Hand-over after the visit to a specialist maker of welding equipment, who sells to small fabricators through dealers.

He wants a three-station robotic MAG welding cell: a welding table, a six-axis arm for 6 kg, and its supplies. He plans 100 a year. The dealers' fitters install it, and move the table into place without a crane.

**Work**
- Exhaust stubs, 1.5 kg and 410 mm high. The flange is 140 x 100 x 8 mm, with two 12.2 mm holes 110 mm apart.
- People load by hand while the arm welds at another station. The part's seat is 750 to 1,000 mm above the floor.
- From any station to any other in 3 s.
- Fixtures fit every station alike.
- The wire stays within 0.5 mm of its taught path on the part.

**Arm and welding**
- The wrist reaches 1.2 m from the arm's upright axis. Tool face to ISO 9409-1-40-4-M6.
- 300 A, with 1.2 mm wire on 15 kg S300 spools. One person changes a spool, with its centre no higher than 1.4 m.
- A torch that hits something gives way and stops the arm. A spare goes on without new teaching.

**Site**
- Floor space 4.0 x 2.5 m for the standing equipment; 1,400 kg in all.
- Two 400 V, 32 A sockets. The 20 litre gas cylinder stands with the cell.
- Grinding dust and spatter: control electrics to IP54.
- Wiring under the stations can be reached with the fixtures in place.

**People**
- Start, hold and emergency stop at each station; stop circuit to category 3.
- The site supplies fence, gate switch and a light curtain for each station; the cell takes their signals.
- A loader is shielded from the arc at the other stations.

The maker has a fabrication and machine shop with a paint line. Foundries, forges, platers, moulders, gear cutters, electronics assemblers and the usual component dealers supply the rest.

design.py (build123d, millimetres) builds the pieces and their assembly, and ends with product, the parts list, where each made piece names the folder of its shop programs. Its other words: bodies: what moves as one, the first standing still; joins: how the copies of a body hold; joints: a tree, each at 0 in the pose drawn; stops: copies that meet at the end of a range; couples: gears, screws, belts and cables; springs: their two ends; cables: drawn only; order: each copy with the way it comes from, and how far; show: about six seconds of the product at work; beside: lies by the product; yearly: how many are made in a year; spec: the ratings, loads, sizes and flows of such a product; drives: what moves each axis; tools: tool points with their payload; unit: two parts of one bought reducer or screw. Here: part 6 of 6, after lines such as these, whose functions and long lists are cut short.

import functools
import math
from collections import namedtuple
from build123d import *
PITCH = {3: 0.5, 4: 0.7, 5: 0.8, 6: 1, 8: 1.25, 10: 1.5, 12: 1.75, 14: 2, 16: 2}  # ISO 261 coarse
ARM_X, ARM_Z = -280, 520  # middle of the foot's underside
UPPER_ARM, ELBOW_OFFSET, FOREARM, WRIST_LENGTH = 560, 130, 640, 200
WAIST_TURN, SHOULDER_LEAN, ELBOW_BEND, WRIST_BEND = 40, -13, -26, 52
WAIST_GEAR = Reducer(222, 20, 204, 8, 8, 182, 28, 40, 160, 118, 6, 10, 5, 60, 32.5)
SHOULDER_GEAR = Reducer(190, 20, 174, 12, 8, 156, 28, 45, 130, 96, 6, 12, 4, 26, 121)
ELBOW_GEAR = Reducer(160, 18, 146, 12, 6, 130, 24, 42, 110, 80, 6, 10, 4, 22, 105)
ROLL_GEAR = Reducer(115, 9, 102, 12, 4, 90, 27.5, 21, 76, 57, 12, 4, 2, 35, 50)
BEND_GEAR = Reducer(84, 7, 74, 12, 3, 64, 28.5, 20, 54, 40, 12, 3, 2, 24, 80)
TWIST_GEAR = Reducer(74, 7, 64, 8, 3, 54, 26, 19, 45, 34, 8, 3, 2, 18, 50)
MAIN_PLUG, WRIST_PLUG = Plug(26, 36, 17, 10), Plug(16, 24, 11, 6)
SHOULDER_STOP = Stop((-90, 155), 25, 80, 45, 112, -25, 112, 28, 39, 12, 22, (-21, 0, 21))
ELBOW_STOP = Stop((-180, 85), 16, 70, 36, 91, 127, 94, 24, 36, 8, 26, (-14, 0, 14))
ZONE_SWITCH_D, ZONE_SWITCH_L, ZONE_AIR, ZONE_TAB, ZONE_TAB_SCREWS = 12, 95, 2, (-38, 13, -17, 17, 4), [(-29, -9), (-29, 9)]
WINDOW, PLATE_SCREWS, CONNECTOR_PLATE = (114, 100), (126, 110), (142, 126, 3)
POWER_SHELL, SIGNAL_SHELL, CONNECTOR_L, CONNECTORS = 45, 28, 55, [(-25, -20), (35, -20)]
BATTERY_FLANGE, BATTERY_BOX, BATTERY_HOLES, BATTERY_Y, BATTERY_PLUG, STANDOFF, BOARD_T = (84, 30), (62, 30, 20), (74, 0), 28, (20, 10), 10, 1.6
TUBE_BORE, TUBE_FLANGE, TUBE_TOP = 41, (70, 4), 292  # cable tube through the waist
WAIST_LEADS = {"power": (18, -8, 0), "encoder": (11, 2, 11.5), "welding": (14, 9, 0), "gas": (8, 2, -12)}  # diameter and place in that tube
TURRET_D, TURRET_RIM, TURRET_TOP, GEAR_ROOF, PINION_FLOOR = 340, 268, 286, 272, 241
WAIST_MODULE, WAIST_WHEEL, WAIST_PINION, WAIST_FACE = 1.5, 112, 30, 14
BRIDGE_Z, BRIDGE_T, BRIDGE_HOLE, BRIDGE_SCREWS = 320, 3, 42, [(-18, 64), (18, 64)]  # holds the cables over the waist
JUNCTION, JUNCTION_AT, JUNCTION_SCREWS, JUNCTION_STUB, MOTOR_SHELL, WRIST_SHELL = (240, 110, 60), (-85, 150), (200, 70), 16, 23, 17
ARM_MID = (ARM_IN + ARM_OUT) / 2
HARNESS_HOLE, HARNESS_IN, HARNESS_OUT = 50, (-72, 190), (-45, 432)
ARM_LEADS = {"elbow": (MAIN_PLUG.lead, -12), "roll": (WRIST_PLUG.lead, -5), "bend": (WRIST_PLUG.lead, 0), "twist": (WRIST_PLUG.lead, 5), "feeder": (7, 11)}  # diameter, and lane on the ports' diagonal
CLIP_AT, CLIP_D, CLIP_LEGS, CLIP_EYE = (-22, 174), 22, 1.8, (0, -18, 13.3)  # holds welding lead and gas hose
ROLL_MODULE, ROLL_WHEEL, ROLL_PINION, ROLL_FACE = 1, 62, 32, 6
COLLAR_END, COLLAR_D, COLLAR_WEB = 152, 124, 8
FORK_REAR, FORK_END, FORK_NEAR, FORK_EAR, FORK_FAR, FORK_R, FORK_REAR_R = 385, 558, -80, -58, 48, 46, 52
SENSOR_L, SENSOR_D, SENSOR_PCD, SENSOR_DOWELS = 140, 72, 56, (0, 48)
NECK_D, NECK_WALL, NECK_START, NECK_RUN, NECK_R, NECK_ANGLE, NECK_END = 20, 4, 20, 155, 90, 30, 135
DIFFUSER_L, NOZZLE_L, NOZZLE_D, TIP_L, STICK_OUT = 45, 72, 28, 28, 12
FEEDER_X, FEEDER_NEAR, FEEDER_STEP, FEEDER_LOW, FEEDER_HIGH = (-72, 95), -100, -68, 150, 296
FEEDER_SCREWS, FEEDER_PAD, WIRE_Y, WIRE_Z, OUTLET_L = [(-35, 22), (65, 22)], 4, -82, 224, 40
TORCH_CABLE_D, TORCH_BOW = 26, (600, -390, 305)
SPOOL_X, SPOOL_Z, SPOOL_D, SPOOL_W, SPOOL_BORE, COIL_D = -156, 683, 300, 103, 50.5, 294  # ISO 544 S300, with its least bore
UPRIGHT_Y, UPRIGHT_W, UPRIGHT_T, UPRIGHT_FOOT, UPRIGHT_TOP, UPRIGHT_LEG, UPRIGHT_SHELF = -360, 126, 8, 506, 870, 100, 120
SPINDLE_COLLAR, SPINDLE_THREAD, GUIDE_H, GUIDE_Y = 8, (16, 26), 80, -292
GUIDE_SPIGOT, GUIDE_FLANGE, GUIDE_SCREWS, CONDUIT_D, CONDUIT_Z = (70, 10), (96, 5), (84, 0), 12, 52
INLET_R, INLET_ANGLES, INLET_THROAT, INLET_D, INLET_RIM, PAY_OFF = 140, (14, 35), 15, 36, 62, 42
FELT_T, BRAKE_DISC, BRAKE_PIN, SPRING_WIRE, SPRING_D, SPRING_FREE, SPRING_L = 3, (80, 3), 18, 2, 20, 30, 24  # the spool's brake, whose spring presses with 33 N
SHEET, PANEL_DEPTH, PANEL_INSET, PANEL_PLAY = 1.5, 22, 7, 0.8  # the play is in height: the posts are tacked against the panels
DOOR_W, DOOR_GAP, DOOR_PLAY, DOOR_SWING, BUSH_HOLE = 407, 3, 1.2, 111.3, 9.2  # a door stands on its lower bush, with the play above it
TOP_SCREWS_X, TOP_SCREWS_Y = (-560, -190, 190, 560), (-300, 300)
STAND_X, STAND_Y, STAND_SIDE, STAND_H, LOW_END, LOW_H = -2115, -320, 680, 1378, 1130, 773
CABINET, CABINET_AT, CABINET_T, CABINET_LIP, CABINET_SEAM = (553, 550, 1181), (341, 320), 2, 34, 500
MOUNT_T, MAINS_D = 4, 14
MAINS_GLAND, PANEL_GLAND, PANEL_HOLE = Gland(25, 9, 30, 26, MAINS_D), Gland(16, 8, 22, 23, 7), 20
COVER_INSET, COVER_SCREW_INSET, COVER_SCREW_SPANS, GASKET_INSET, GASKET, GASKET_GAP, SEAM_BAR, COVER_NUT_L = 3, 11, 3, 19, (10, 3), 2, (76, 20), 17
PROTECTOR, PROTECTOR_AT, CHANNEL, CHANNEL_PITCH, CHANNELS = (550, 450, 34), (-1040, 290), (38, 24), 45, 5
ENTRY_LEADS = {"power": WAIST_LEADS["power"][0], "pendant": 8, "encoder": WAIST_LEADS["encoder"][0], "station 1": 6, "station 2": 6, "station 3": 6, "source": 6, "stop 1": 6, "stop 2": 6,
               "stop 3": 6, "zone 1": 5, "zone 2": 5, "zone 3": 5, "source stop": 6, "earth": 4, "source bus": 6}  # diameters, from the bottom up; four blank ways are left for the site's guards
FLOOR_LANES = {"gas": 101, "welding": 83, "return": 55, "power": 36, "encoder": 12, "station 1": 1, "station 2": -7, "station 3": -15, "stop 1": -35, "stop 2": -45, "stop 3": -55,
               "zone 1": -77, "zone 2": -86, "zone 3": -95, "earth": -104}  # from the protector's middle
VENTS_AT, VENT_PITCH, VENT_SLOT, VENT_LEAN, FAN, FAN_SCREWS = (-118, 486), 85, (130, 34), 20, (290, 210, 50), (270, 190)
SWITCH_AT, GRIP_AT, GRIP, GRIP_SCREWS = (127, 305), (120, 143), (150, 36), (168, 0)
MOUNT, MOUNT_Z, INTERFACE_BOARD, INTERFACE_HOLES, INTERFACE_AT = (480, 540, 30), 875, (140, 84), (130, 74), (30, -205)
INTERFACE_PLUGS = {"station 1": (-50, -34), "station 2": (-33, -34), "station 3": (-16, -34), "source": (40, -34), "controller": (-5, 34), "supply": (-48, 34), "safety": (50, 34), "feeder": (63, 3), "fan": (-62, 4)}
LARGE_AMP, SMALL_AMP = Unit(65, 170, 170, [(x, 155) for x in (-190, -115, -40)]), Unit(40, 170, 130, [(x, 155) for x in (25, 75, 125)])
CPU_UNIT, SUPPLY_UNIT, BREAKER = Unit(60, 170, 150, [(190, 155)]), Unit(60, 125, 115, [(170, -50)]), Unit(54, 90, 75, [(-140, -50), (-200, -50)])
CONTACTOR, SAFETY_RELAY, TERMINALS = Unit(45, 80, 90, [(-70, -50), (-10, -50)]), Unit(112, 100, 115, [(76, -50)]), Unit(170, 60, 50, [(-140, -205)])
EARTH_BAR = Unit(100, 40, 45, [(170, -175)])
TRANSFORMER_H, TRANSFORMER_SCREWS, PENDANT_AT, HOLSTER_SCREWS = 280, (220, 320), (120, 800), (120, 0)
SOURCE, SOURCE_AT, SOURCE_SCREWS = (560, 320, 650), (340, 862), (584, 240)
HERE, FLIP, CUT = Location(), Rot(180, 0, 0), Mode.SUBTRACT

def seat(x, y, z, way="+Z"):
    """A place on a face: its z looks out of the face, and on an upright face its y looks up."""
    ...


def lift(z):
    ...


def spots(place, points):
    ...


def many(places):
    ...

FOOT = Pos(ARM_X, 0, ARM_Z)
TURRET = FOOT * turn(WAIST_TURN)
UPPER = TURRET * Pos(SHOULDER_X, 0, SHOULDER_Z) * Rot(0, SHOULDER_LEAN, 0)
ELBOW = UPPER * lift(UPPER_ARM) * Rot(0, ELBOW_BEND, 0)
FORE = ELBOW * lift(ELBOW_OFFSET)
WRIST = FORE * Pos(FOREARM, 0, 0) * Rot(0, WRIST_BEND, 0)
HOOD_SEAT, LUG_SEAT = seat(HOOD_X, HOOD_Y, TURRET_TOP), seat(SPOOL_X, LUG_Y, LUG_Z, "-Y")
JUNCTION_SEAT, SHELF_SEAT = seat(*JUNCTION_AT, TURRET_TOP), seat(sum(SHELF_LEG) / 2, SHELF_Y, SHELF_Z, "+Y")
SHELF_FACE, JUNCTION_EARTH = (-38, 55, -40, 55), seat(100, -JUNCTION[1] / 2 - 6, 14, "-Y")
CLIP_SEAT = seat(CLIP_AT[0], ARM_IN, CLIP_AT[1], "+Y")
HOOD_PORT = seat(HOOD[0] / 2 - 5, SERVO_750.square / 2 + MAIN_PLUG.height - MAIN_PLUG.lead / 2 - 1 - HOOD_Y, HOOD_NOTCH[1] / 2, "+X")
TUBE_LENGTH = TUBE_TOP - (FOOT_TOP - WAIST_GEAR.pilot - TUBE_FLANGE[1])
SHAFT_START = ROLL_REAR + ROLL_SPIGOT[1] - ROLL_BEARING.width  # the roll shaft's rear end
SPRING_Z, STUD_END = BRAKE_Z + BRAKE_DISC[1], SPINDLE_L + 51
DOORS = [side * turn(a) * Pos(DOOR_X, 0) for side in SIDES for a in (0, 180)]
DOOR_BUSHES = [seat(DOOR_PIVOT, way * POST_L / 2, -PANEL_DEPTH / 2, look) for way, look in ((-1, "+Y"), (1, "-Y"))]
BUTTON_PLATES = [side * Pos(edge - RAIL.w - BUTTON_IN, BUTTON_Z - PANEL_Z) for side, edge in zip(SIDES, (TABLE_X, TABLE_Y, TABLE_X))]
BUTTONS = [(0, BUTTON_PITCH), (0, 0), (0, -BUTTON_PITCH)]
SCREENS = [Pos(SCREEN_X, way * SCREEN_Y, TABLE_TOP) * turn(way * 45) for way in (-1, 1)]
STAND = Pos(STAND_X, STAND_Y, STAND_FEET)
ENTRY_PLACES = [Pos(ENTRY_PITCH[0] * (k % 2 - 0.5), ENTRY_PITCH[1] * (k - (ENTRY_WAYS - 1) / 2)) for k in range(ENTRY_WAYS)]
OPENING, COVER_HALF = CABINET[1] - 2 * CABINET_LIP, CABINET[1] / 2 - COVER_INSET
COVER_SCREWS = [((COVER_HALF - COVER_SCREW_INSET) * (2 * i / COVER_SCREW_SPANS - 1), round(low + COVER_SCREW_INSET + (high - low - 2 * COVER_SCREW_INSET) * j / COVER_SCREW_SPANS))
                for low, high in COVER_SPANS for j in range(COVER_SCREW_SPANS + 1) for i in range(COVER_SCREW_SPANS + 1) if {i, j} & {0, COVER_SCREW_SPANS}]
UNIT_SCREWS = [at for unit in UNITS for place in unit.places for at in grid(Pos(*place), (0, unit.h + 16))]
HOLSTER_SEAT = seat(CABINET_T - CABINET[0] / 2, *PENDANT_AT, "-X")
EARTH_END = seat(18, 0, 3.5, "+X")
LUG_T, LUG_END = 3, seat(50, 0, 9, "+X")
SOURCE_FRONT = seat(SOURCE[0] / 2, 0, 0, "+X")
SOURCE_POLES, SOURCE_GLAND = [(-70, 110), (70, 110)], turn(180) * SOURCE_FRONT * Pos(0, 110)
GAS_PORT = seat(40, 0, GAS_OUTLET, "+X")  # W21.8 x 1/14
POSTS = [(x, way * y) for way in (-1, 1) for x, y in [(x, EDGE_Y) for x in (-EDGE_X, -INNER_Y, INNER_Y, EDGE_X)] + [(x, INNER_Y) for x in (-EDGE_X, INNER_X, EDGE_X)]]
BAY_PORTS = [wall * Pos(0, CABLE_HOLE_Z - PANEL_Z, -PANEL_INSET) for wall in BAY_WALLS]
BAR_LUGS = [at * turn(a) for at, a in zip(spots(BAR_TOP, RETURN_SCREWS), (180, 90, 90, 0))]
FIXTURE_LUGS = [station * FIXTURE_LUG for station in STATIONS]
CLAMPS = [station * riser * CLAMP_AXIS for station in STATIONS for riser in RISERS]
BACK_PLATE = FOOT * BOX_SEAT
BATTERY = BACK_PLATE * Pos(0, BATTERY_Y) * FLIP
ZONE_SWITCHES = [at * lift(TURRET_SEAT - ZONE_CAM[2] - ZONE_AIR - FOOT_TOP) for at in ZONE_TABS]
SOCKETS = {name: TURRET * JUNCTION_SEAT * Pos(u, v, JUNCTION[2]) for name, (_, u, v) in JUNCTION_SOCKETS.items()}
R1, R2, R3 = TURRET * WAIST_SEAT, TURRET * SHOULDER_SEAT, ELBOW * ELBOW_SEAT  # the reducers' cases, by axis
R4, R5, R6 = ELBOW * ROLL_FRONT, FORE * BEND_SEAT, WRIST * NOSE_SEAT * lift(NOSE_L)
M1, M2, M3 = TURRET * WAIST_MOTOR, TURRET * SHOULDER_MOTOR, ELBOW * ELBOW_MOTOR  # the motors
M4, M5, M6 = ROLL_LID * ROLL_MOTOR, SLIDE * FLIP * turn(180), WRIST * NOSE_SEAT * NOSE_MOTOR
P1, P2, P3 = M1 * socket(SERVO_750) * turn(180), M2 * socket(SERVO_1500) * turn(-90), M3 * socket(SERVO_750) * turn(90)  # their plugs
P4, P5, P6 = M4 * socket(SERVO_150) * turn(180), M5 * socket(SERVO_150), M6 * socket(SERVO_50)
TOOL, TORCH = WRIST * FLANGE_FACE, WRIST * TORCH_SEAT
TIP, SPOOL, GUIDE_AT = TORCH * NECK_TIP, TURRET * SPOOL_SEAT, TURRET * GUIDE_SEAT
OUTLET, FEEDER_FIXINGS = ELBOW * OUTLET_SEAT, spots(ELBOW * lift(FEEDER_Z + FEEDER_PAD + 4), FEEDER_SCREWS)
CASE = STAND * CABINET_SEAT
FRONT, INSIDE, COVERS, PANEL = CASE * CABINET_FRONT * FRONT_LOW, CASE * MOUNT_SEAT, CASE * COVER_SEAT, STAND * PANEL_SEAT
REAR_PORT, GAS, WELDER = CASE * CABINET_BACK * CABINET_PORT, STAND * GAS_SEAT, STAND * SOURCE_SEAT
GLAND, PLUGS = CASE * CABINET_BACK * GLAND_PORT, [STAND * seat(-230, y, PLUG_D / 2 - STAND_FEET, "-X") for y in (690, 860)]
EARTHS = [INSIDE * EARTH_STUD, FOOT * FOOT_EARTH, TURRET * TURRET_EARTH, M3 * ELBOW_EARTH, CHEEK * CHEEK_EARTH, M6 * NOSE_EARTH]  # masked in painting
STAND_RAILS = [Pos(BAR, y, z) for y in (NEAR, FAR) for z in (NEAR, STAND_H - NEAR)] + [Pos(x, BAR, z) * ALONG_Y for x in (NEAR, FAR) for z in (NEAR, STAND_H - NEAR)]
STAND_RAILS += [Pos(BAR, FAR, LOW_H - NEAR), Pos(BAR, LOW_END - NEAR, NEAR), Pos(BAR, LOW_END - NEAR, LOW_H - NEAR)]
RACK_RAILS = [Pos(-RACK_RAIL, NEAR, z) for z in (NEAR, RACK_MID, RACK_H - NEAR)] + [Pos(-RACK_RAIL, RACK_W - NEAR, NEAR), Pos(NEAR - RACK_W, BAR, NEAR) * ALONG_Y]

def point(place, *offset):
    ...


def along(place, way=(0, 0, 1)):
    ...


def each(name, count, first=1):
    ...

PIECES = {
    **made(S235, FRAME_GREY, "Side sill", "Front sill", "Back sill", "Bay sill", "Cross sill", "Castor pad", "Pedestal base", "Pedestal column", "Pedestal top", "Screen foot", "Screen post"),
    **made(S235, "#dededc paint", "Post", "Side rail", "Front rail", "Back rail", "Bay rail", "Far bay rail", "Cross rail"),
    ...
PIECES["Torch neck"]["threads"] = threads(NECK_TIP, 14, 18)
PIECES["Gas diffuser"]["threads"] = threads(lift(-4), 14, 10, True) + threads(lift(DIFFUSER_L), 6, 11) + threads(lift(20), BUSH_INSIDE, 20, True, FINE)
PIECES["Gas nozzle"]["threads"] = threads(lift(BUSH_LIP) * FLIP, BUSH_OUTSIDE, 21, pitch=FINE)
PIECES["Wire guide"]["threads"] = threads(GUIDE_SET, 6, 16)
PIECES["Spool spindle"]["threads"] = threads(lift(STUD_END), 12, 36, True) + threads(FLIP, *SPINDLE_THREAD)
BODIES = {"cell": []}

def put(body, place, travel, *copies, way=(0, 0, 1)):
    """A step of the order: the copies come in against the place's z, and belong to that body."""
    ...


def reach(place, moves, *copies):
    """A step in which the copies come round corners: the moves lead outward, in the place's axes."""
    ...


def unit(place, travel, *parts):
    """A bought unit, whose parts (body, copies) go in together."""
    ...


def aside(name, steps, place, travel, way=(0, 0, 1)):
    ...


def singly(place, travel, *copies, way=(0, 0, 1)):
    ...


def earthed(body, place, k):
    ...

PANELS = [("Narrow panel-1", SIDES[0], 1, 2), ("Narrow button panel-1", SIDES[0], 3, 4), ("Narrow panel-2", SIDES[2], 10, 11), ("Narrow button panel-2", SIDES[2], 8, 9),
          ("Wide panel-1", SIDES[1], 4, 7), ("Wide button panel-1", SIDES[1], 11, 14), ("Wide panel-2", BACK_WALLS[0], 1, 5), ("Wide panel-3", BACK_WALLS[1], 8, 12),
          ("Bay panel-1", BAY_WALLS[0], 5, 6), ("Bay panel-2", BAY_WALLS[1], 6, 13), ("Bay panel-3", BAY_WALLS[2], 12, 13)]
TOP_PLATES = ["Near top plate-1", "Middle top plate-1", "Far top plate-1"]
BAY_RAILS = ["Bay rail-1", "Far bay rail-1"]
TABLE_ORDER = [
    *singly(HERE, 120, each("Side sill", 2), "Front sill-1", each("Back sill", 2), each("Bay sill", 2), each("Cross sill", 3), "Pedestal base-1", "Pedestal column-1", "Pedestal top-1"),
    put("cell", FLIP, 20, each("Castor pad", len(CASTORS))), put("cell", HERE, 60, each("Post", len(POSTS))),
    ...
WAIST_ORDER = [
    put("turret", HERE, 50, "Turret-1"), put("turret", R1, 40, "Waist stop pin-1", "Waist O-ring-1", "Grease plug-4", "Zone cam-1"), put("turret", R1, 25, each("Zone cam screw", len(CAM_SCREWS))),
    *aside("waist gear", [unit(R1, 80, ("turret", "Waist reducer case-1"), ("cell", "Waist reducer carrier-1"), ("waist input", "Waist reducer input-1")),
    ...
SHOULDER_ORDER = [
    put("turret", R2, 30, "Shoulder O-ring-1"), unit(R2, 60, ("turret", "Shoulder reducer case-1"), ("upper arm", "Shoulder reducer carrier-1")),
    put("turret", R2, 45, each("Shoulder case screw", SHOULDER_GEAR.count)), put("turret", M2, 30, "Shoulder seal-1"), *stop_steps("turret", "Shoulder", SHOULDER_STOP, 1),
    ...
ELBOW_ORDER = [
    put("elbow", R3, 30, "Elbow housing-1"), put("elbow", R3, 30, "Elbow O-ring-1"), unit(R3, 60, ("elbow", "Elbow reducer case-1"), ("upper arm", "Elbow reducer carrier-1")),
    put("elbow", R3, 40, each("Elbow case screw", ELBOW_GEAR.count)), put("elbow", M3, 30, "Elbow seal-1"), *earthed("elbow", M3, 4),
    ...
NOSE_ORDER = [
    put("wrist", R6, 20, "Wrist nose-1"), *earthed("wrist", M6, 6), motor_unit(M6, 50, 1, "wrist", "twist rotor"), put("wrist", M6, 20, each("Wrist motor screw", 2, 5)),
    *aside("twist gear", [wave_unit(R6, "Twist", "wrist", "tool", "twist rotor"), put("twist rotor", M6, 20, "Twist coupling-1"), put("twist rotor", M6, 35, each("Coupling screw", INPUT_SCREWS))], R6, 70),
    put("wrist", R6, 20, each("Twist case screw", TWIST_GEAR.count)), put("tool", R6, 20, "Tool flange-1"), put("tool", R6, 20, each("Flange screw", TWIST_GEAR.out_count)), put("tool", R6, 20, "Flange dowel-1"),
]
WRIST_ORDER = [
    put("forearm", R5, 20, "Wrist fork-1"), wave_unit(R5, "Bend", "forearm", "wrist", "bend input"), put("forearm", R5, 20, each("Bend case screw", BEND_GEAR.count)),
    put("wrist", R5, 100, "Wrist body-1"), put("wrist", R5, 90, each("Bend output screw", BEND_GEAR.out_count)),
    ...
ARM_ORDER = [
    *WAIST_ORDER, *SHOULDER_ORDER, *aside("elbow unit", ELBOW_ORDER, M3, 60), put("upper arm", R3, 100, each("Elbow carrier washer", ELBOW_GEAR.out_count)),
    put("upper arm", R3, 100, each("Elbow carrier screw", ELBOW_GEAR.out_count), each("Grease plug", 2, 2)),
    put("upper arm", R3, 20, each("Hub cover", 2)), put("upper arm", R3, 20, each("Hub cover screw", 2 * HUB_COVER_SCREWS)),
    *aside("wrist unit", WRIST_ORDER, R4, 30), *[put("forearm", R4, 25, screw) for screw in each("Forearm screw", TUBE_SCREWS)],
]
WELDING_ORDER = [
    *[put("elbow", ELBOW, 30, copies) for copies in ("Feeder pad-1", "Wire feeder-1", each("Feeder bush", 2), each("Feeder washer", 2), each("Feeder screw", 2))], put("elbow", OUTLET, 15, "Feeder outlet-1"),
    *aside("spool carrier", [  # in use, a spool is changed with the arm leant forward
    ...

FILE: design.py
STATION_ORDER = [
    *[step for k in range(3) for step in aside(f"fixture {k + 1}", [
        put("cell", HERE, 20, f"Fixture plate-{k + 1}"), put("cell", HERE, 20, f"Nest-{k + 1}", each("Riser", 3, 3 * k + 1)), put("cell", FLIP, 45, each("Riser screw", 8, 8 * k + 1)),
        put("cell", HERE, 30, each("Locating pin", 2, 2 * k + 1)), *singly(FLIP, 30, f"Cable lug-{k + 5}", f"Lug screw-{k + 1}")], HERE, 40)],
    put("cell", HERE, 45, each("Fixture bolt", 12)), put("cell", HERE, 100, each("Workpiece", 3)),
    *[put(f"clamp {k}", clamp, 110, f"Clamp screw-{k}") for k, clamp in enumerate(CLAMPS, 1)],
    *[step for k, screen in enumerate(SCREENS) for step in [
        *aside(f"welded post {k + 1}", singly(HERE, 20, f"Screen foot-{k + 1}", f"Screen post-{k + 1}", f"Tube cap-{k + 1}"), HERE, 20),
        put("cell", HERE, 25, each("Screen foot screw", 4, 4 * k + 1)), put("cell", screen, 20, each("Rivet nut M6", 4, 4 * k + 13), way="+Y"), put("cell", screen, 20, f"Screen-{k + 1}", way="+Y"),
        put("cell", screen, 20, each("Screen screw", 4, 4 * k + 1), way="+Y"), put("cell", HERE, 20, each("Screen anchor screw", 3, 3 * k + 1))]],
]
CONTROLS = [*each("Main amplifier", 3), *each("Wrist amplifier", 3), "Motion controller-1", "Power supply-1", "Circuit breaker-1", "Mains breaker-1", *each("Contactor", 2), "Safety relay-1", "Terminal strip-1", "Earth bar-1"]
CABINET_ORDER = [
    put("cell", HERE, 40, "Cabinet shell-1"), put("cell", INSIDE, 40, "Mounting plate-1"), put("cell", FRONT, 40, "Cabinet front-1"), put("cell", COVERS, 40, "Seam bar-1"), put("cell", REAR_PORT, 40, "Cabinet back-1"),
    put("cell", COVERS, 20, each("Cover rivet nut", len(COVER_SCREWS))), put("cell", REAR_PORT, 20, each("Rivet nut M5", 4)),
    put("cell", HOLSTER_SEAT, 20, each("Rivet nut M5", 2, 5)), put("cell", FRONT, 20, each("Rivet nut M4", 2, 5)),
    put("cell", HERE, 20, each("Lifting eye", 2)), put("cell", FLIP, 14, each("Eye washer", 2)), put("cell", FLIP, 14, each("Eye nut", 2)),
    *earthed("cell", INSIDE, 1), put("cell", GLAND, 20, "Cable gland-1"), put("cell", FRONT, 40, "Gland nut-1"),
    put("cell", REAR_PORT, 20, "Cable entry-1"), put("cell", REAR_PORT, 35, each("Entry screw", 4)),
    reach(HERE, [(0, 60, 0), (0, 0, -200), (600, 0, 0)], "Filter fan-1"), put("cell", FRONT, 20, each("Fan screw", 4)),
    reach(HERE, [(0, -60, 0), (450, 0, 0)], "Outlet filter-1"), put("cell", REAR_PORT, 20, each("Fan screw", 4, 5)),
    put("cell", INSIDE, 40, CONTROLS, each("Standoff", 4, 3)), put("cell", INSIDE, 20, each("Unit screw", len(UNIT_SCREWS))),
    *singly(INSIDE, 20, "Interface board-1"), put("cell", INSIDE, 20, each("Board screw", 4, 3)),
    put("cell", HOLSTER_SEAT, 20, "Pendant holster-1"), put("cell", HOLSTER_SEAT, 20, each("Holster screw", 2)),
]
STAND_ORDER = [
    put("cell", HERE, 20, each("Stand post", 4), each("Low post", 2), "Rack post-1"),
    *singly(HERE, 45, each("Stand rail", len(STAND_RAILS)), each("Low rail", 4), each("Rack rail", len(RACK_RAILS)), each("Panel arm", 2), "Stand floor-1", "Low floor-1", "Rack floor-1", "Stand roof-1", "Low roof-1"),
    put("cell", HERE, 20, each("Cylinder cradle", 2), way="+Y"), *singly(PANEL, 20, "Panel back-1", "Panel box-1"), put("cell", HERE, 20, "Tube cap-3"),
    put("cell", HERE, 20, each("Tube cap", 2, 4), way="+X"), put("cell", PANEL * FLIP, 20, "Panel grommet-1"),
    put("cell", PANEL, 20, each("Rivet nut M4", 4)), put("cell", PANEL, 50, "Touch panel-1", "Touch screen-1"), put("cell", PANEL, 20, each("Touch panel screw", 4)),
    put("cell", HERE, 20, each("Floor washer", 4)), *aside("cabinet", CABINET_ORDER, INSIDE, 700),
    reach(HERE, [(0, 0, 40), (450, 0, 0)], "Transformer-1"), reach(HERE, [(0, 0, 50), (450, 0, 0)], each("Transformer screw", 4)),
    reach(FRONT, [(0, 0, 10), (220, 0, 0), (0, 0, 150)], "Panel gland-1"), reach(HERE, [(0, 60, 0), (300, 0, 0)], "Panel gland nut-1"),
    put("cell", FRONT, 30, "Recessed grip-1"), put("cell", FRONT, 20, each("Grip screw", 2)),
    unit(FRONT, 30, ("cell", "Main switch plate-1"), ("main switch", "Main switch knob-1")), reach(FRONT, [(0, 0, -40), (400, 0, 0)], "Main switch-1"),
    *[step for which in ("Lower", "Upper") for step in aside(f"{which.lower()} cover", singly(COVERS * FLIP, 20, f"{which} cabinet cover-1", f"{which} cover gasket-1"), COVERS, 20)],
    put("cell", COVERS, 20, each("Cabinet cover screw", len(COVER_SCREWS)), "Cover pull-1"), put("cell", HERE, 100, "Teach pendant-1"),
    put("cell", INSIDE, 660, "Welding source-1"), put("cell", HERE, 20, each("Source screw", 4)), put("cell", HERE, 300, "Gas cylinder-1", way="+Y"),
    {"put": put("cell", HERE, 0, each("Cylinder strap", 2))["put"], "in_place": "tied"}, put("cell", GAS_PORT, 15, "Gas regulator-1"), put("cell", HERE, 50, each("Mains plug", 2)),
]


def joined(how, copy, *others):
    return [[copy, other, how] for entry in others for other in many(entry)]


def frame_welds(kind, bays, crosses):
    """One level of the table's frame, and the posts on it."""
    welds = []
    for k, first in ((1, 1), (2, len(POSTS) // 2 + 1)):
        side, bay, front, back = f"Side {kind}-{k}", bays[k - 1], f"Front {kind}-1", f"Back {kind}-{k}"
        welds += joined("weld", side, front, back, each("Post", 4, first)) + joined("weld", front, f"Post-{first + 6}")
        welds += joined("weld", bay, front, back, each(f"Cross {kind}", crosses), each("Post", 2, first + 4))
    return welds


# Frames are MAG welded; the cabinet's laps are spot welded and sealed, its corners and butts welded shut.
# The screws of arm, spool carrier and door pivots go in with threadlocker;
# threads that open into a grease room, the roll plate and the flanges of the waist and roll motors take sealant
STAND_SPANS = [(1, 2), (1, 2), (3, 4), (3, 4), (1, 3), (1, 3), (2, 4), (2, 4), (3, 4)]
NUT_WALLS = {
    8: [rail for pair in zip(BAY_RAILS, each("Side rail", 2)) for _ in TOP_SCREWS_X for rail in pair] + 2 * ["Cross rail-1"] + 2 * ["Front rail-1"],
    6: [side.format(kind) for side in ("Side {}-1", "Front {}-1", "Side {}-2") for kind in ("sill", "rail", "rail", "sill")] + 4 * ["Screen post-1"] + 4 * ["Screen post-2"],
    5: 4 * ["Cabinet back-1"] + 2 * ["Cabinet shell-1"], 4: 4 * ["Panel box-1"] + 2 * ["Cabinet front-1"],
}
COVER_WALLS = ["Cabinet front-1" if y < -OPENING / 2 else "Cabinet back-1" if y > OPENING / 2 else "Seam bar-1" if abs(z - CABINET_SEAM) < SEAM_BAR[0] else "Cabinet shell-1" for y, z in COVER_SCREWS]
JOINS = [
    *frame_welds("sill", each("Bay sill", 2), 3), *frame_welds("rail", BAY_RAILS, 1), *[[panel, f"Post-{k}", "weld"] for panel, _, *posts in PANELS for k in posts],
    *[[f"Castor pad-{k}", sill, "weld"] for k, sill in enumerate(["Front sill-1", "Side sill-2", "Back sill-1", "Back sill-2", "Bay sill-2", "Bay sill-1", "Bay sill-2", "Bay sill-1"], 1)],
    *joined("weld", "Pedestal base-1", each("Cross sill", 2), "Pedestal column-1"), *joined("weld", "Pedestal top-1", "Pedestal column-1"),
    *[[f"Screen post-{k}", other, how] for k in (1, 2) for other, how in ((f"Screen foot-{k}", "weld"), (f"Tube cap-{k}", "press"))], *joined("press", "Tube cap-3", "Rack post-1"),
    *[[f"Tube cap-{k + 3}", f"Panel arm-{k}", "press"] for k in (1, 2)],
    *[[f"Stand rail-{k}", f"Stand post-{n}", "weld"] for k, span in enumerate(STAND_SPANS, 1) for n in span],
    *[[f"Stand rail-{k}", f"Low post-{n}", "weld"] for k in (10, 11) for n in (1, 2)],
    *[[f"Low rail-{2 * n - k}", post, "weld"] for n in (1, 2) for k in (0, 1) for post in (f"Low post-{n}", f"Stand post-{n + 2}")],
    *joined("weld", "Stand post-1", each("Rack rail", 3), each("Panel arm", 2)), *joined("weld", "Rack post-1", each("Rack rail", 3), "Rack rail-5"), *joined("weld", "Rack rail-4", "Rack rail-5", "Stand rail-5"),
    *joined("weld", "Stand floor-1", "Stand rail-5", "Stand rail-7"), *joined("weld", "Low floor-1", "Low rail-1", "Low rail-3"), *joined("weld", "Rack floor-1", each("Rack rail", 2, 4)),
    *joined("weld", "Stand roof-1", "Stand rail-6", "Stand rail-8"), *joined("weld", "Low roof-1", "Low rail-2", "Low rail-4"), *joined("weld", "Panel back-1", each("Panel arm", 2), "Panel box-1"),
    *joined("weld", "Cabinet shell-1", "Cabinet front-1", "Cabinet back-1", "Mounting plate-1"), *joined("weld", "Seam bar-1", "Cabinet front-1", "Cabinet back-1"),
    *[[f"{which} cover gasket-1", f"{which} cabinet cover-1", "glue"] for which in ("Lower", "Upper")],
    *[[f"Grommet-{k}", f"Bay panel-{k}", "snap"] for k in (1, 2, 3)], ["Panel grommet-1", "Panel back-1", "snap"],
    *[join for k, top in enumerate(TOP_PLATES) for join in joined("press", top, each("Fixture dowel", 2, 2 * k + 1)) + joined("press", f"Nest-{k + 1}", each("Locating pin", 2, 2 * k + 1))],
    *[[f"Workpiece-{k}", f"Nest-{k}", "rests"] for k in (1, 2, 3)], ["Teach pendant-1", "Pendant holster-1", "rests"],
    ["Gas cylinder-1", "Rack floor-1", "rests"], *[[f"Cylinder cradle-{k}", f"Rack rail-{k + 1}", "weld"] for k in (1, 2)],
    *[join for k in (1, 2) for join in joined("tie", f"Cylinder strap-{k}", "Gas cylinder-1", f"Cylinder cradle-{k}")],
    *joined("press", "Pedestal top-1", each("Foot dowel", 2)), *joined("press", "Turret-1", "Waist stop pin-1", "Waist seal-1", "Shoulder seal-1"), *joined("press", "Upper arm-1", "Shoulder stop pin-1", "Arm stop pin-1", each("Port bush", 2)),
    *joined("press", "Waist stop pin-2", "Foot-1", "Waist buffer-1"), *joined("press", "Elbow housing-1", "Elbow seal-1", "Roll seal-1"), *joined("press", "Guard bush-1", "Roll plate-1", "Guard tube-1"),
    *joined("press", "Forearm collar-1", "Collar bush-1", "Forearm dowel-1"), ["Roll shaft-1", "Roll bearing inner-1", "press"],
    ["Wrist body-1", "Bend bearing outer-1", "press"], *joined("press", "Wrist fork-1", each("Cheek dowel", 2), "Forearm dowel-2"),
    *joined("press", "Torch bracket-1", "Bracket spigot-1", "Sensor dowel-1", "Sensor diamond pin-1"), *joined("press", "Neck sleeve-1", each("Screw cap", 2)), ["Wire guide-1", "Wire inlet-1", "press"],
    *[[f"Rivet nut M{d}-{k}", wall, "crimp"] for d, walls in NUT_WALLS.items() for k, wall in enumerate(walls, 1)],
    *[[f"Cover rivet nut-{k}", wall, "crimp"] for k, wall in enumerate(COVER_WALLS, 1)],
    *joined("press", "Cable tube-1", each("Tube liner", 2)), ["Hood bush-1", "Waist hood-1", "press"], ["Waist grommet-1", "Harness bridge-1", "snap"], ["Cover pull-1", "Upper cabinet cover-1", "snap"],
    *joined("weld", "Outrigger arm-1", "Outrigger flange-1", "Outrigger post-1"), ["Outrigger post-1", "Outrigger cap-1", "weld"], ["Spool spindle-1", "Spindle pin-1", "press"],
    ["Touch screen-1", "Touch panel-1", "glue"], ["Brake felt-1", "Spool washer-1", "glue"], ["Tool flange-1", "Flange dowel-1", "glue"],
]
ORDER = [*TABLE_ORDER, *aside("arm", ARM_ORDER, HERE, 400), put("cell", HERE, 55, each("Foot bolt", 4)), *WELDING_ORDER, *STATION_ORDER, *aside("stand", STAND_ORDER, HERE, 50),
         put("cell", HERE, 50, "Cable protector-1")]


def hinge(name, on, moves, place, way="+Z", span=None, drawn=0, **more):
    """span is the axis's whole range, in which it is drawn at that angle."""
    return {"name": name, "type": "hinge", "on": on, "moves": moves, "at": point(place), "axis": along(place, way), **({"range": [a - drawn for a in span]} if span else {}), **more}

# The ranges are the arm's own; within them the controller's zones keep it off table, screens and spool
JOINTS = [
    hinge("waist", "cell", "turret", R1, "-Z", (-170, 170), WAIST_TURN), hinge("shoulder", "turret", "upper arm", R2, "-Z", SHOULDER_STOP.span, SHOULDER_LEAN),
    hinge("elbow", "upper arm", "elbow", R3, "-Z", ELBOW_STOP.span, ELBOW_BEND), hinge("roll", "elbow", "forearm", R4, "+Z", (-190, 190)),
    hinge("bend", "forearm", "wrist", WRIST, "+Y", (-120, 120), WRIST_BEND), hinge("twist", "wrist", "tool", R6, "+Z", (-400, 400)),
    hinge("waist input", "turret", "waist input", R1, "-Z"), hinge("waist rotor", "turret", "waist rotor", M1), hinge("shoulder rotor", "turret", "shoulder rotor", M2),
    hinge("elbow rotor", "elbow", "elbow rotor", M3), hinge("roll input", "elbow", "roll input", R4), hinge("roll rotor", "elbow", "roll rotor", M4, "-Z"),
    hinge("bend input", "forearm", "bend input", R5), hinge("bend rotor", "forearm", "bend rotor", M5), hinge("twist rotor", "wrist", "twist rotor", M6, "-Z"),
    hinge("spool", "turret", "spool", SPOOL, holds_by=["Brake felt-1", "Spool-1"]),
    hinge("main switch", "cell", "main switch", FRONT * Pos(*SWITCH_AT), span=(0, 90), holds_by=["Main switch plate-1", "Main switch knob-1"]),
    *[hinge(f"door {k}", "cell", f"door {k}", leaf * DOOR_BUSHES[1], span=(0, DOOR_SWING)) for k, leaf in enumerate(DOORS, 1)],  # a magnet in the stop holds each shut
    *[hinge(f"clamp {k}", "cell", f"clamp {k}", clamp, span=(0, 360 * 48), type="screw", pitch=PITCH[12], comes_out=True) for k, clamp in enumerate(CLAMPS, 1)],
]


# ================================================================ cables
# Each lead ends in a keyed plug, a lug or a terminal; the small plugs in the cabinet are left out
FRAMES = {"cell": HERE, "turret": TURRET, "upper arm": UPPER, "elbow": ELBOW, "forearm": FORE, "wrist": WRIST}


def via(body, *corners, on=None, shift=(0, 0, 0)):
    """Corners of a cable's way, in the body's frame or on a place of it."""
    return [(body, ((on or FRAMES[body]) * Pos(*shift) * Pos(*corner)).position) for corner in corners]


def out_of(body, place, length):
    """A cable's end, and its straight run from there."""
    return via(body, (0, 0, 0), (0, 0, length), on=place)


def into(body, place, length):
    return out_of(body, place, length)[::-1]


def cable(d, *runs, finish="black rubber", radius=0):
    """Rounds each corner by five diameters, or as far as the runs beside it allow."""
    bodies, corners = zip(*[corner for run in runs for corner in run])
    legs = [b - a for a, b in zip(corners, corners[1:])]
    wanted = [0, *[(radius or 5 * d) * math.tan(math.radians(a.get_angle(b)) / 2) + 0.01 for a, b in zip(legs, legs[1:])], 0]
    room = [min(1, (leg.length - 2) / (a + b)) if a + b else 1 for leg, a, b in zip(legs, wanted, wanted[1:])]
    through = [(bodies[0], corners[0], legs[0])]
    for k in range(1, len(legs)):
        back = max(1, wanted[k] * min(room[k - 1 : k + 1]))
        through += [(bodies[k], corners[k] + leg.normalized() * back * side, leg) for leg, side in ((legs[k - 1], -1), (legs[k], 1))]
    through.append((bodies[-1], corners[-1], legs[-1]))
    return {"d": d, "finish": finish, "through": [[body, [round(v, 2) for v in at], [round(v, 4) for v in way.normalized()]] for body, at, way in through]}


def free_span(d, *places):
    """A lead that finds its own curve: it runs along the z of each (body, place)."""
    return {"d": d, "finish": "black rubber", "through": [[body, point(place), along(place)] for body, place in places]}


def plug(unit, k=0, row=1, x=0, y=0):
    """A plug on a unit in the cabinet, in its upper (1) or lower (-1) row."""
    return INSIDE * Pos(*unit.places[k]) * Pos(x, 0.3 * unit.h * row + y, unit.deep)


def hop(d, a, b, level=0, finish="grey plastic"):
    """A lead between two plugs on the mounting plate."""
    ends = [(INSIDE.inverse() * end).position for end in (a, b)]
    level = level or max(end.Z for end in ends) + 6 * d
    return cable(d, via("cell", ends[0], *[(end.X, end.Y, level) for end in ends], ends[1], on=INSIDE), finish=finish)


def from_cabinet(name, start, beyond):
    """From a plug through its own way in the entry frame, and so far beyond."""
    k = list(ENTRY_LEADS).index(name)
    way = REAR_PORT * ENTRY_PLACES[k]
    return out_of("cell", start, way.position.X - start.position.X) + via("cell", (0, 0, 8 * k - 180), (0, 0, beyond), on=way)


def to_source(name, start):
    """From a plug to the welding source's interface."""
    run = from_cabinet(name, start, 60)
    return cable(ENTRY_LEADS[name], run, into("cell", WELDER * seat(40, -SOURCE[1] / 2, run[-1][1].Z - WELDER.position.Z, "-Y"), 47))


def over_the_floor(name, d, beyond=60):
    """In its lane under the protector, and so far on into the bay."""
    return via("cell", (-PROTECTOR[0] / 2 - 50, 0, 0), (PROTECTOR[0] / 2 + beyond, 0, 0), on=Pos(*PROTECTOR_AT, d / 2), shift=(0, FLOOR_LANES[name], 0))


def to_bay(name, start, *onward, beyond=60):
    """From a plug in the cabinet behind the stand's post, and over the floor."""
    d, run = ENTRY_LEADS[name], from_cabinet(name, start, 96)
    _, y, z = run[-1][1]
    return cable(d, run, via("cell", (STAND_X + STAND_SIDE + 45, y, z)), over_the_floor(name, d, beyond), *onward, radius=4.3 * d)


def through_wall(k, x, y=0):
    return via("cell", (x, y, 70), (x, y, -90), on=BAY_PORTS[k])


def lead_end(place, size):
    """Where the lead leaves a motor's plug."""
    return place * seat(0, size.length - size.width / 2, size.height - size.lead / 2 - 1, "+Y")


def safety(k, row=1):
    """One of the safety relay's terminal groups: outputs above, inputs and supply below."""
    return plug(SAFETY_RELAY, row=row, x=10 * k - 45)


def up_the_waist(name, low, top):
    _, x, y = WAIST_LEADS[name]
    return via("cell", (x, y, low), (x, y, TUBE_TOP - TUBE_LENGTH), on=TURRET) + via("turret", (x, y, BRIDGE_Z), (x, y, top))


def from_junction(name, top):
    """From a plug on the connector box up to that height of the turret."""
    return out_of("turret", SOCKETS[name] * lift(CONNECTOR_L), top - TURRET_TOP - JUNCTION[2] - CONNECTOR_L)


def trunk(name, connector, loop, low, top, radius):
    """Torsion cable for 180 degrees a metre. A full loose turn in the foot gives it over a metre between the connector and the grommet that turns with the turret."""
    return cable(WAIST_LEADS[name][0], out_of("cell", connector * lift(-22) * FLIP, 56), via("cell", *loop, on=FOOT), up_the_waist(name, low, top), from_junction(name, top)[::-1], radius=radius)


def up_the_arm(name, *onward):
    """From the junction in a loop behind the shoulder, through the upper arm, and in a loop beside the elbow."""
    d, lane = ARM_LEADS[name]
    beside, (x0, z0), (x1, z1) = (lane, lane, -lane), HARNESS_IN, HARNESS_OUT
    return cable(d, from_junction(name, 465 - lane), via("turret", (-170, -60, 465), (-170, -60, 755), shift=beside),
                 via("upper arm", (x0, -62, z0), (x0, ARM_MID - 7, z0), (x1, ARM_MID - 7, z1), (x1, 70, z1), shift=beside), *onward, radius=3.2 * d)


def along_the_arm(name, lane, *before):
    """From the floor up through pedestal and waist, in a loop to the clip on the upper arm, and in a loop to the feeder."""
    d, x, y = WAIST_LEADS[name]
    beside, eye = (13 * lane, 16 * lane, 11 * lane), UPPER * CLIP_SEAT * Pos(*CLIP_EYE) * Pos(0, 11 * lane - 4)
    return cable(d, *before, via("cell", (ARM_X + 110 * lane, 110, d / 2)), up_the_waist(name, d / 2 - ARM_Z, 530 + 15 * lane),
                 via("turret", (-225, 0, 530), (-225, -100, 560), shift=(13 * lane, -12 * lane, 15 * lane)), via("upper arm", (70, 0, 0), (-54, 0, 0), (-54, 10, 115), (50, 110, 175 + 12 * lane), on=eye),
                 via("elbow", (-100, 110, 20), shift=beside), via("elbow", (-20 + 30 * lane, 78, 232), (-20 + 30 * lane, -8, 232)), radius=45)


BOARD_TOP = INSIDE * Pos(*INTERFACE_AT, STANDOFF + BOARD_T)
BOARD_PLUGS = {name: BOARD_TOP * Pos(*at) for name, at in INTERFACE_PLUGS.items()}
WELDER_FRONT = WELDER * SOURCE_FRONT
EARTH_WAYS = [plug(EARTH_BAR, row=row, x=12 * k - 36) for row in (1, -1) for k in range(7)]
ARM_PLUGS = spots(BACK_PLATE * lift(CONNECTOR_PLATE[2]), CONNECTORS)
BLOCKS = [[at * Pos(*button, -SHEET - 48) * FLIP for button in BUTTONS] for at in BUTTON_PLATES]
SWITCH, TRANSFORMER = FRONT * Pos(*SWITCH_AT, -CABINET_T - 48) * FLIP, CASE * lift(2 * CABINET_T + TRANSFORMER_H)
EARTH_GREEN = "#9ab820 plastic"
AMPS = [(unit, k) for unit in (LARGE_AMP, SMALL_AMP) for k in range(3)]
ROLL_WAY = lambda y: via("elbow", (-90 + 2 * y, 65, 10), (-97, 2 * y, 76), (-97, y, ELBOW_OFFSET), (SHAFT_START, y, ELBOW_OFFSET)) + via("forearm", (COLLAR_END + 100, y, 0), (FORK_REAR, y, 0))
STATION_WAYS = [[(-620, -260, 270)], [(-620, 260, 260), (-40, 260, 260)], [(-620, 310, 270)]]
ZONE_WAYS = [[(-260, 140, 34), (-140, 140, 34), (-60, 190, 34), (50, 190, 34)], [(-260, 125, 34)], [(-260, -110, 34)]]  # over the foot's plate
# Rails
#   400 V 3~ 10 A  plug 1, main switch, mains breaker, transformer
#   400 V 3~ 32 A  plug 2, welding source with its own lockable breaker
#   200 V 3~ 17 A  transformer, 20 A breaker, two contactors in series, six amplifiers, all in 4 x 2.5 mm2; the power supply taps it before the contactors
#   24 V 10 A      power supply: controller 1.3 A, fan 0.5 A, and 1.4 A for touch panel, pendant, safety relay, contactors and the interface board's inputs
#   24 V, stopped  the same through the safety relay's outputs: to the amplifiers' brake outputs 2.6 A; to the interface board's relays, for feeder 2.5 A and gas valve 0.3 A
#   36 V 350 A     welding source, 50 mm2: plus by the feeder and torch cable; minus by the insulated return bar to a lug on each zinc-plated fixture plate
#   earth          from the mains lead to the earth bar; from there a lead each to the cabinet's screw, the transformer's frame, its 200 V star point, the power supply, the six amplifiers,
#                  the terminal strip and the foot's screw. From the strip a core of the 18 cable goes to the turret's screw, and one of each motor's lead to a screw on its link
# Loads
#   waist, shoulder, elbow motors (5, 6, 5 A; 15, 18, 15 A peak): main amplifiers; roll, bend, twist (4.5, 4.5, 1.8 A peak): wrist amplifiers
#   18 cable, to the foot's large connector and the junction: 10 x 1.5 mm2 for the main phases and earth, 21 x 0.5 mm2 for the wrist's phases and the six brakes
#   11 cable, by the small connector: ten screened pairs of 0.14 mm2 for encoders, back-up, feeder's bus and collision sensor, 5 x 0.5 mm2 for encoder supply, feeder and gas valve
#   from the junction, one lead a motor with ETFE cores: 4 x 1.5 mm2 (10 lead) or 4 x 0.34 mm2 (6 lead), a brake pair and three screened encoder pairs
#   encoder back-up: battery box in the foot. Fan, stations' start (NO) and hold (NC) buttons, arc trigger and arc-established return: interface board
#   feeder, gas valve and collision sensor: a relay or input each on the interface board, 11 cable, 7 lead, torch cable
#   wire speed and retract: controller's CAN port to the feeder. Voltage, current, crater fill and faults: its other CAN port to the source
#   touch panel, pendant's display and the amplifiers' bus: controller
# Stop circuit, category 3; no stop passes the controller or a board
#   in, 33 of 36, with two test-pulsed channels: the three stations' stops (a four-core cable each, from both NC poles), the pendant's stop, enabling switch and mode key, the three zone
#   switches, the controller's speed monitor, and terminals for the site's gate and three light curtains; with one: servo-on as reset, each curtain's reset, the contactors' mirror contacts
#   automatic: the gate is shut, and a station's curtain is muted only while its zone switch sees the cam, with the arm 60 degrees or more away; a broken lead ends the muting
#   teach: the enabling switch stands in for gate and curtains, the stations' starts are locked out, and the speed monitor stops the arm over 250 mm/s
#   out: each contactor's coil, the brakes' rail, the rail of feeder, gas and trigger, both channels of the source's stop input, and the mode on two channels to the controller
CABLES = [
    # the torch cable, 1.17 m long, bows out beside the forearm, with slack for the whole of bend and twist
    free_span(TORCH_CABLE_D, ("elbow", OUTLET * lift(OUTLET_L)), ("elbow", ELBOW * seat(*TORCH_BOW, "+X")), ("tool", TORCH * lift(-SENSOR_L))),
    # the conduit is PTFE-lined, and its loop lets the arm reach out; it hangs at the radius that leaves the wire straight
    cable(CONDUIT_D, out_of("turret", GUIDE_AT * lift(CONDUIT_Z), 225), via("turret", (-240, 105, 1110), (-205, 320, 885), (-275, -50, 750)),
          into("elbow", ELBOW * seat(FEEDER_X[0] - 12, WIRE_Y, WIRE_Z, "-X"), 105), finish="#7a1c20 plastic", radius=INLET_R),
    cable(1.2, via("turret", (0, 0, 0), on=TURRET * Pos(SPOOL_X, GUIDE_Y, SPOOL_Z) * Rot(0, PAY_OFF, 0) * lift(COIL_D / 2)),
          via("turret", (SPOOL_X, GUIDE_Y, SPOOL_Z + COIL_D / 2 / math.cos(math.radians(PAY_OFF))), (SPOOL_X, GUIDE_Y, UPRIGHT_TOP + GUIDE_H)), finish="copper", radius=INLET_R),
    cable(4, via("tool", (0, 0, -SENSOR_L), (0, 0, NECK_START + NECK_RUN + NECK_R * math.tan(math.radians(NECK_ANGLE / 2))), on=TORCH), via("tool", (0, 0, DIFFUSER_L - 8), on=TIP), finish="bright steel", radius=NECK_R),  # the wire's liner
    cable(1.2, out_of("tool", TIP * lift(DIFFUSER_L + TIP_L), STICK_OUT), finish="copper"),
    # mains
    cable(MAINS_D, out_of("cell", PLUGS[0] * FLIP, 70), via("cell", (230, 0, 95), (0, 0, 95), (0, 0, -85), (-150, 270, -85), on=GLAND), into("cell", SWITCH * Pos(7, 0), 250)),
    cable(16, out_of("cell", PLUGS[1] * FLIP, 70), into("cell", WELDER * SOURCE_GLAND * lift(25), 85)),
    cable(10, out_of("cell", SWITCH * Pos(-7, 0), 60), into("cell", plug(BREAKER, 1), 200)),
    *[cable(10, out_of("cell", TRANSFORMER * Pos(0, -60 - 60 * k), 200), into("cell", plug(BREAKER, k, -1), 170)) for k in range(2)],
    # protective earth
    cable(4, out_of("cell", SWITCH * Pos(0, 11), 40), into("cell", EARTH_WAYS[7], 300), finish=EARTH_GREEN),
    cable(4, out_of("cell", EARTHS[0] * EARTH_END, 36), into("cell", EARTH_WAYS[8] * Pos(0, -48), 35)[:1], into("cell", EARTH_WAYS[8], 35), finish=EARTH_GREEN),
    *[cable(4, out_of("cell", TRANSFORMER * Pos(0, 60 + 60 * k), 200), into("cell", EARTH_WAYS[11 + k], 200), finish=EARTH_GREEN) for k in range(2)],
    *[hop(4, way, plug(*amp, -1, x=-9, y=-13), 280 + 6 * k, EARTH_GREEN) for k, (way, amp) in enumerate(zip(EARTH_WAYS, AMPS))],
    hop(4, EARTH_WAYS[6], plug(SUPPLY_UNIT, row=-1, x=14), finish=EARTH_GREEN), hop(4, EARTH_WAYS[9], plug(TERMINALS, row=-1, x=-65), 110, EARTH_GREEN),
    # cabinet
    hop(10, plug(BREAKER, x=8), plug(CONTACTOR)), hop(10, plug(CONTACTOR, 0, -1, x=-2), plug(CONTACTOR, 1, -1)), hop(10, plug(CONTACTOR, 1), plug(LARGE_AMP, x=-18), 260),
    *[hop(10, plug(*a, x=-6, y=y), plug(*b, x=6, y=y)) for a, b, y in zip(AMPS, AMPS[1:], 3 * (-12, 0))],
    *[hop(4, plug(*a, x=5, y=13), plug(*b, x=-5, y=13)) for a, b in zip(AMPS, AMPS[1:] + [(CPU_UNIT, 0)])],
    *[hop(10 if amp[0] is LARGE_AMP else 6, plug(*amp, -1), plug(TERMINALS, x=14 * k - 68), 215 + 5 * k) for k, amp in enumerate(AMPS)],
    hop(8, plug(BREAKER, x=-10), plug(SUPPLY_UNIT, x=-12), 175), hop(5, plug(SUPPLY_UNIT, x=12), plug(CPU_UNIT, row=-1, x=-15)), hop(5, plug(SUPPLY_UNIT, row=-1), BOARD_PLUGS["supply"], 175),
    hop(7, plug(CPU_UNIT, row=-1), BOARD_PLUGS["controller"]), hop(6, plug(TERMINALS, row=-1, x=68), BOARD_PLUGS["feeder"]),
    *[hop(5, plug(CPU_UNIT, row=-1, x=x, y=13), plug(TERMINALS, x=30 + x), 200 + x) for x in (-12, 0)],  # feeder's bus, pendant's display
    # stop circuit: supply, the pendant's contacts, the guards' terminals; contactors, brakes' rail, welding relays' rail, source; mode and speed monitor
    hop(6, plug(SUPPLY_UNIT, row=-1, x=-12), safety(9, -1)), hop(7, plug(TERMINALS, x=68), safety(0, -1)), hop(7, plug(TERMINALS, x=54), safety(1, -1), 168),
    *[hop(5, safety(2 - k), plug(CONTACTOR, k, x=11), 160 - 10 * k) for k in range(2)],
    hop(5, safety(4), plug(*AMPS[-1], -1, x=5, y=13), 190), *[hop(5, plug(*a, -1, x=5, y=13), plug(*b, -1, x=-5, y=13)) for a, b in zip(AMPS, AMPS[1:])],
    hop(5, safety(5), BOARD_PLUGS["safety"], 160), to_source("source stop", safety(9)), hop(6, safety(7), plug(CPU_UNIT, row=-1, x=-8, y=-13), 175),
    cable(4, out_of("cell", BOARD_PLUGS["fan"], 150), into("cell", FRONT * Pos(*VENTS_AT, -CABINET_T - FAN[2]) * FLIP, 60)),
    cable(PANEL_GLAND.lead, out_of("cell", plug(CPU_UNIT, x=12), 140), via("cell", (0, 0, -220), (0, 0, -40), on=PANEL)),
    cable(ENTRY_LEADS["pendant"], from_cabinet("pendant", plug(TERMINALS, row=-1), 60), via("cell", (130, 640, 230), (40, 615, 300), on=STAND), into("cell", CASE * HOLSTER_SEAT * seat(-130, -95, 26, "-X"), 50)),
    to_source("source", BOARD_PLUGS["source"]), to_source("source bus", plug(CPU_UNIT, row=-1, x=15)),
    # stations: the stop's cable, and that of the start and hold buttons
    *[to_bay(f"{kind} {k + 1}", start, via("cell", *way, shift=(0, 0, -10 * n)), through_wall(k, -12, 5 - 10 * n), into("cell", BLOCKS[k][2 * n] * Pos(6, 0), 120), beyond=50 + 12 * k + 30 * n)
      for k, way in enumerate(STATION_WAYS) for n, (kind, start) in enumerate((("stop", safety(2 + k, -1)), ("station", BOARD_PLUGS[f"station {k + 1}"])))],
    *[cable(4, out_of("cell", row[1] * Pos(-6, 6), 25), into("cell", row[2] * Pos(-6, -6), 25)) for row in BLOCKS],
    # welding current and gas
    cable(14, out_of("cell", WELDER_FRONT * Pos(*SOURCE_POLES[0], 25), 85), over_the_floor("return", 14, 140), into("cell", BAR_LUGS[2] * LUG_END, 90)),
    *[cable(14, out_of("cell", BAR_LUGS[lug] * LUG_END, 70), via("cell", *way), through_wall(k, 8), into("cell", FIXTURE_LUGS[k] * LUG_END, 60))
      for k, lug, way in ((0, 0, []), (1, 1, [(-565, -270, 330), (-40, -270, 330)]), (2, 3, []))],
    along_the_arm("welding", 0, out_of("cell", WELDER_FRONT * Pos(*SOURCE_POLES[1], 25), 85), over_the_floor("welding", 14, 220)),
    along_the_arm("gas", 1, out_of("cell", GAS * GAS_PORT * lift(110), 45), via("cell", (10, 260, 1150), (-40, 560, 700), (-30, 1060, 90), (STAND_SIDE + 60, 1060, 70), on=STAND), over_the_floor("gas", 8, 240)),
    # arm
    *[to_bay(name, plug(TERMINALS, row=-1, x=x), into("cell", end * lift(CONNECTOR_L), run), beyond=beyond) for name, x, end, run, beyond in zip(("power", "encoder"), (-40, 22), ARM_PLUGS, (130, 170), (80, 55))],
    *[to_bay(f"zone {k + 1}", safety(5 + k, -1), via("cell", *way, on=FOOT), into("cell", switch * lift(-ZONE_SWITCH_L) * FLIP, 76), beyond=130) for k, (way, switch) in enumerate(zip(ZONE_WAYS, ZONE_SWITCHES))],
    trunk("power", ARM_PLUGS[0], [(-75, 120, 50), (70, 120, 25), (139, 0, 25), (70, -120, 25), (-100, -120, 25), (-100, -5, 25)], 85, 490, 60),
    trunk("encoder", ARM_PLUGS[1], [(-75, -120, 80), (70, -120, 100), (139, 0, 100), (70, 120, 100), (-100, 120, 100), (-100, 10, 100)], 100, 460, 54),
    to_bay("earth", EARTH_WAYS[10], via("cell", (55, 0, 80), (55, 0, 3.5), EARTH_END.position, on=EARTHS[1]), beyond=110) | {"finish": EARTH_GREEN},
    cable(4, out_of("turret", EARTHS[2] * EARTH_END, 12), via("turret", (37, 0, 292), (37, 52, 300)), into("turret", TURRET * JUNCTION_SEAT * JUNCTION_EARTH, 14), finish=EARTH_GREEN),
    cable(3, out_of("cell", BATTERY * Pos(*BATTERY_PLUG, STANDOFF + BOARD_T), 35), into("cell", ARM_PLUGS[1] * Pos(0, 8, -22) * FLIP, 28), finish="red plastic"),
    cable(MAIN_PLUG.lead, from_junction("waist", 440), via("turret", (0, 145, 70), (0, 0, 70), on=TURRET * HOOD_SEAT * HOOD_PORT), into("turret", lead_end(P1, MAIN_PLUG), 57.5), radius=32),
    cable(MAIN_PLUG.lead, from_junction("shoulder", 520), into("turret", lead_end(P2, MAIN_PLUG), 47), radius=40),
    *[cable(2.5, out_of(body, lug * EARTH_END, 9.5), via(body, *way, on=on), finish=EARTH_GREEN, radius=8) for body, lug, on, way in (
        ("elbow", EARTHS[3], M3, [(47, 25, 90), (47, 13, 90)]), ("forearm", EARTHS[4], FORE, [(486, 61.5, -10), (464, 32, -18), (464, -2, -18), (464, -2, -8)]), ("wrist", EARTHS[5], M6, [(24, 18, 49), (24, 8, 49)]))],
    up_the_arm("elbow", into("elbow", lead_end(P3, MAIN_PLUG), 90)),
    up_the_arm("feeder", via("elbow", (-90, 85, 60), (-45, 76, 232), (-45, -8, 232))),
    up_the_arm("roll", via("elbow", (-112, 75, 20), (-108, 0, 80)), into("elbow", lead_end(P4, WRIST_PLUG), 21)),
    up_the_arm("bend", ROLL_WAY(-3.5), via("forearm", (423, -3.5, 0), (423, 37, 0)), into("forearm", lead_end(P5, WRIST_PLUG), 28)),
    up_the_arm("twist", ROLL_WAY(3.5), via("forearm", (416, 6, 9), (455, 40, 9), (488, 40, 9), (520, 72, 4), (FOREARM - 5, 72, -4)), via("wrist", (-8, 0, 24)), into("wrist", lead_end(P6, WRIST_PLUG), 10)),
]

AXES = ("waist", "shoulder", "elbow", "roll", "bend", "twist")
CYCLE = [((-22, 2.5, 13, -12, 42.5, -8), 0.6), ((-25.9, -7.7, 30.8, -10.1, 34.4, -10.4), 0.3), ((-31.9, -1.7, 25.1, -6.5, 37.6, -3.3), 0.3), ((-38.4, 0.4, 22.9, -2.1, 38.8, 3.2), 0.3),
         ((-45, -1.3, 24.4, 2.4, 38, 9.5), 0.3), ((-51.1, -6.9, 29.7, 6.3, 35, 16.4), 0.3), ((-55, 3, 11.5, 8, 43, 13), 0.2), ((-62, -5, -5, 25, -10, 45), 0.4),
         ((-105, -5, -5, -25, -10, -45), 0.4), ((-109, 3, 12, -12, 44, -6), 0.4), ((-111.9, -7.9, 30.6, -9.8, 35.7, -8.3), 0.2), ((-118.2, -2.7, 25.6, -6, 38.5, -1.3), 0.3),
         ((-125, -1.3, 24.2, -1.6, 39.3, 5.1), 0.3), ((-131.6, -3.7, 26.3, 2.7, 38.1, 11.5), 0.3), ((-137.5, -9.9, 31.9, 6.3, 35, 18.5), 0.3), ((-142, 0, 14, 8, 43, 15), 0.2),
         ((-140, -5, -5, 0, -10, 0), 0.3), ((50, -5, -5, 0, -10, 0), 1.3)]
SHOW = [{"move": dict(zip(AXES, pose)), "seconds": seconds, "steady": seconds < 0.4} for pose, seconds in CYCLE]

product = {
    "name": "Three-station robotic MAG welding cell",
    "yearly": 100,
    "pieces": PIECES,
    "bodies": BODIES,
    "joins": JOINS,
    "joints": JOINTS,

    "couples": [
        {"follows": "waist input", "drive": "waist", "ratio": WAIST_GEAR.ratio, "between": ["Waist reducer input-1", "Waist reducer carrier-1"], "unit": True},
        {"follows": "waist rotor", "drive": "waist input", "ratio": -WAIST_WHEEL / WAIST_PINION, "between": ["Waist pinion-1", "Waist wheel-1"]},
        {"follows": "shoulder rotor", "drive": "shoulder", "ratio": SHOULDER_GEAR.ratio, "between": ["Shoulder input gear-1", "Shoulder reducer carrier-1"], "unit": True},
        {"follows": "elbow rotor", "drive": "elbow", "ratio": -ELBOW_GEAR.ratio, "between": ["Elbow input gear-1", "Elbow reducer carrier-1"], "unit": True},
        {"follows": "roll input", "drive": "roll", "ratio": -ROLL_GEAR.ratio, "between": ["Roll reducer input-1", "Roll reducer output-1"], "unit": True},
        {"follows": "roll rotor", "drive": "roll input", "ratio": -ROLL_WHEEL / ROLL_PINION, "between": ["Roll pinion-1", "Roll shaft-1"]},
        {"follows": "bend input", "drive": "bend", "ratio": -BEND_GEAR.ratio, "between": ["Bend reducer input-1", "Bend reducer output-1"], "unit": True},
        {"follows": "bend rotor", "drive": "bend input", "between": ["Motor pulley-1", "Bend pulley-1"], "belt": "Belt-1"},
        {"follows": "twist rotor", "drive": "twist", "ratio": -TWIST_GEAR.ratio, "between": ["Twist reducer input-1", "Twist reducer output-1"], "unit": True},
    ],
    # Motor torque x ratio x efficiency (0.8 cycloidal, 0.7 strain wave), or what the reducer bears if that is less.
    "drives": [
        {"joint": "waist", "by": ["Servo 750 stator-1", "Servo 750 rotor-1"], "rated": 230, "peak": 690, "speed": 170, "brake": True},
        {"joint": "shoulder", "by": ["Servo 1000 stator-1", "Servo 1000 rotor-1"], "rated": 460, "peak": 1380, "speed": 190, "brake": True},
        {"joint": "elbow", "by": ["Servo 750 stator-2", "Servo 750 rotor-2"], "rated": 200, "peak": 600, "speed": 190, "brake": True},
        {"joint": "roll", "by": ["Servo 150 stator-1", "Servo 150 rotor-1"], "rated": 32, "peak": 96, "speed": 370, "brake": True},
        {"joint": "bend", "by": ["Servo 150 stator-2", "Servo 150 rotor-2"], "rated": 26.5, "peak": 56, "speed": 375, "brake": True},
        {"joint": "twist", "by": ["Servo 50 stator-1", "Servo 50 rotor-1"], "rated": 5.4, "peak": 18, "speed": 600, "brake": True},
    ],
    "tools": [{"on": "Tool flange-1", "at": point(TOOL), "payload_kg": 6}],
    "stops": [{"joint": f"door {k + 1}", "at": 0, "between": [f"Door-{k + 1}", f"Door catch-{k // 2 + 1}"]} for k in range(len(DOORS))]
    + [{"joint": f"door {k}", "at": DOOR_SWING, "between": [f"Door-{k}", f"Post-{post}"]} for k, post in enumerate((2, 3, 7, 14, 10, 9), 1)],
    "springs": [{"copy": "Spool spring-1", "from": ["turret", point(SPOOL, 0, 0, SPRING_Z)], "to": ["turret", point(SPOOL, 0, 0, SPRING_Z + SPRING_L)]}],
    "cables": CABLES,
    "beside": ["Cable protector-1"],
    "order": ORDER,
    "show": SHOW,
    "spec": {"grams": 1200000,
             "volts": 400, "flows": [{"of": "shielding gas", "bar": 0.5, "in": point(TORCH, 3.5, 0, 5 - SENSOR_L), "out": point(TIP, 6, 0, NOZZLE_L - 2), "bore": 1.5}]},
}
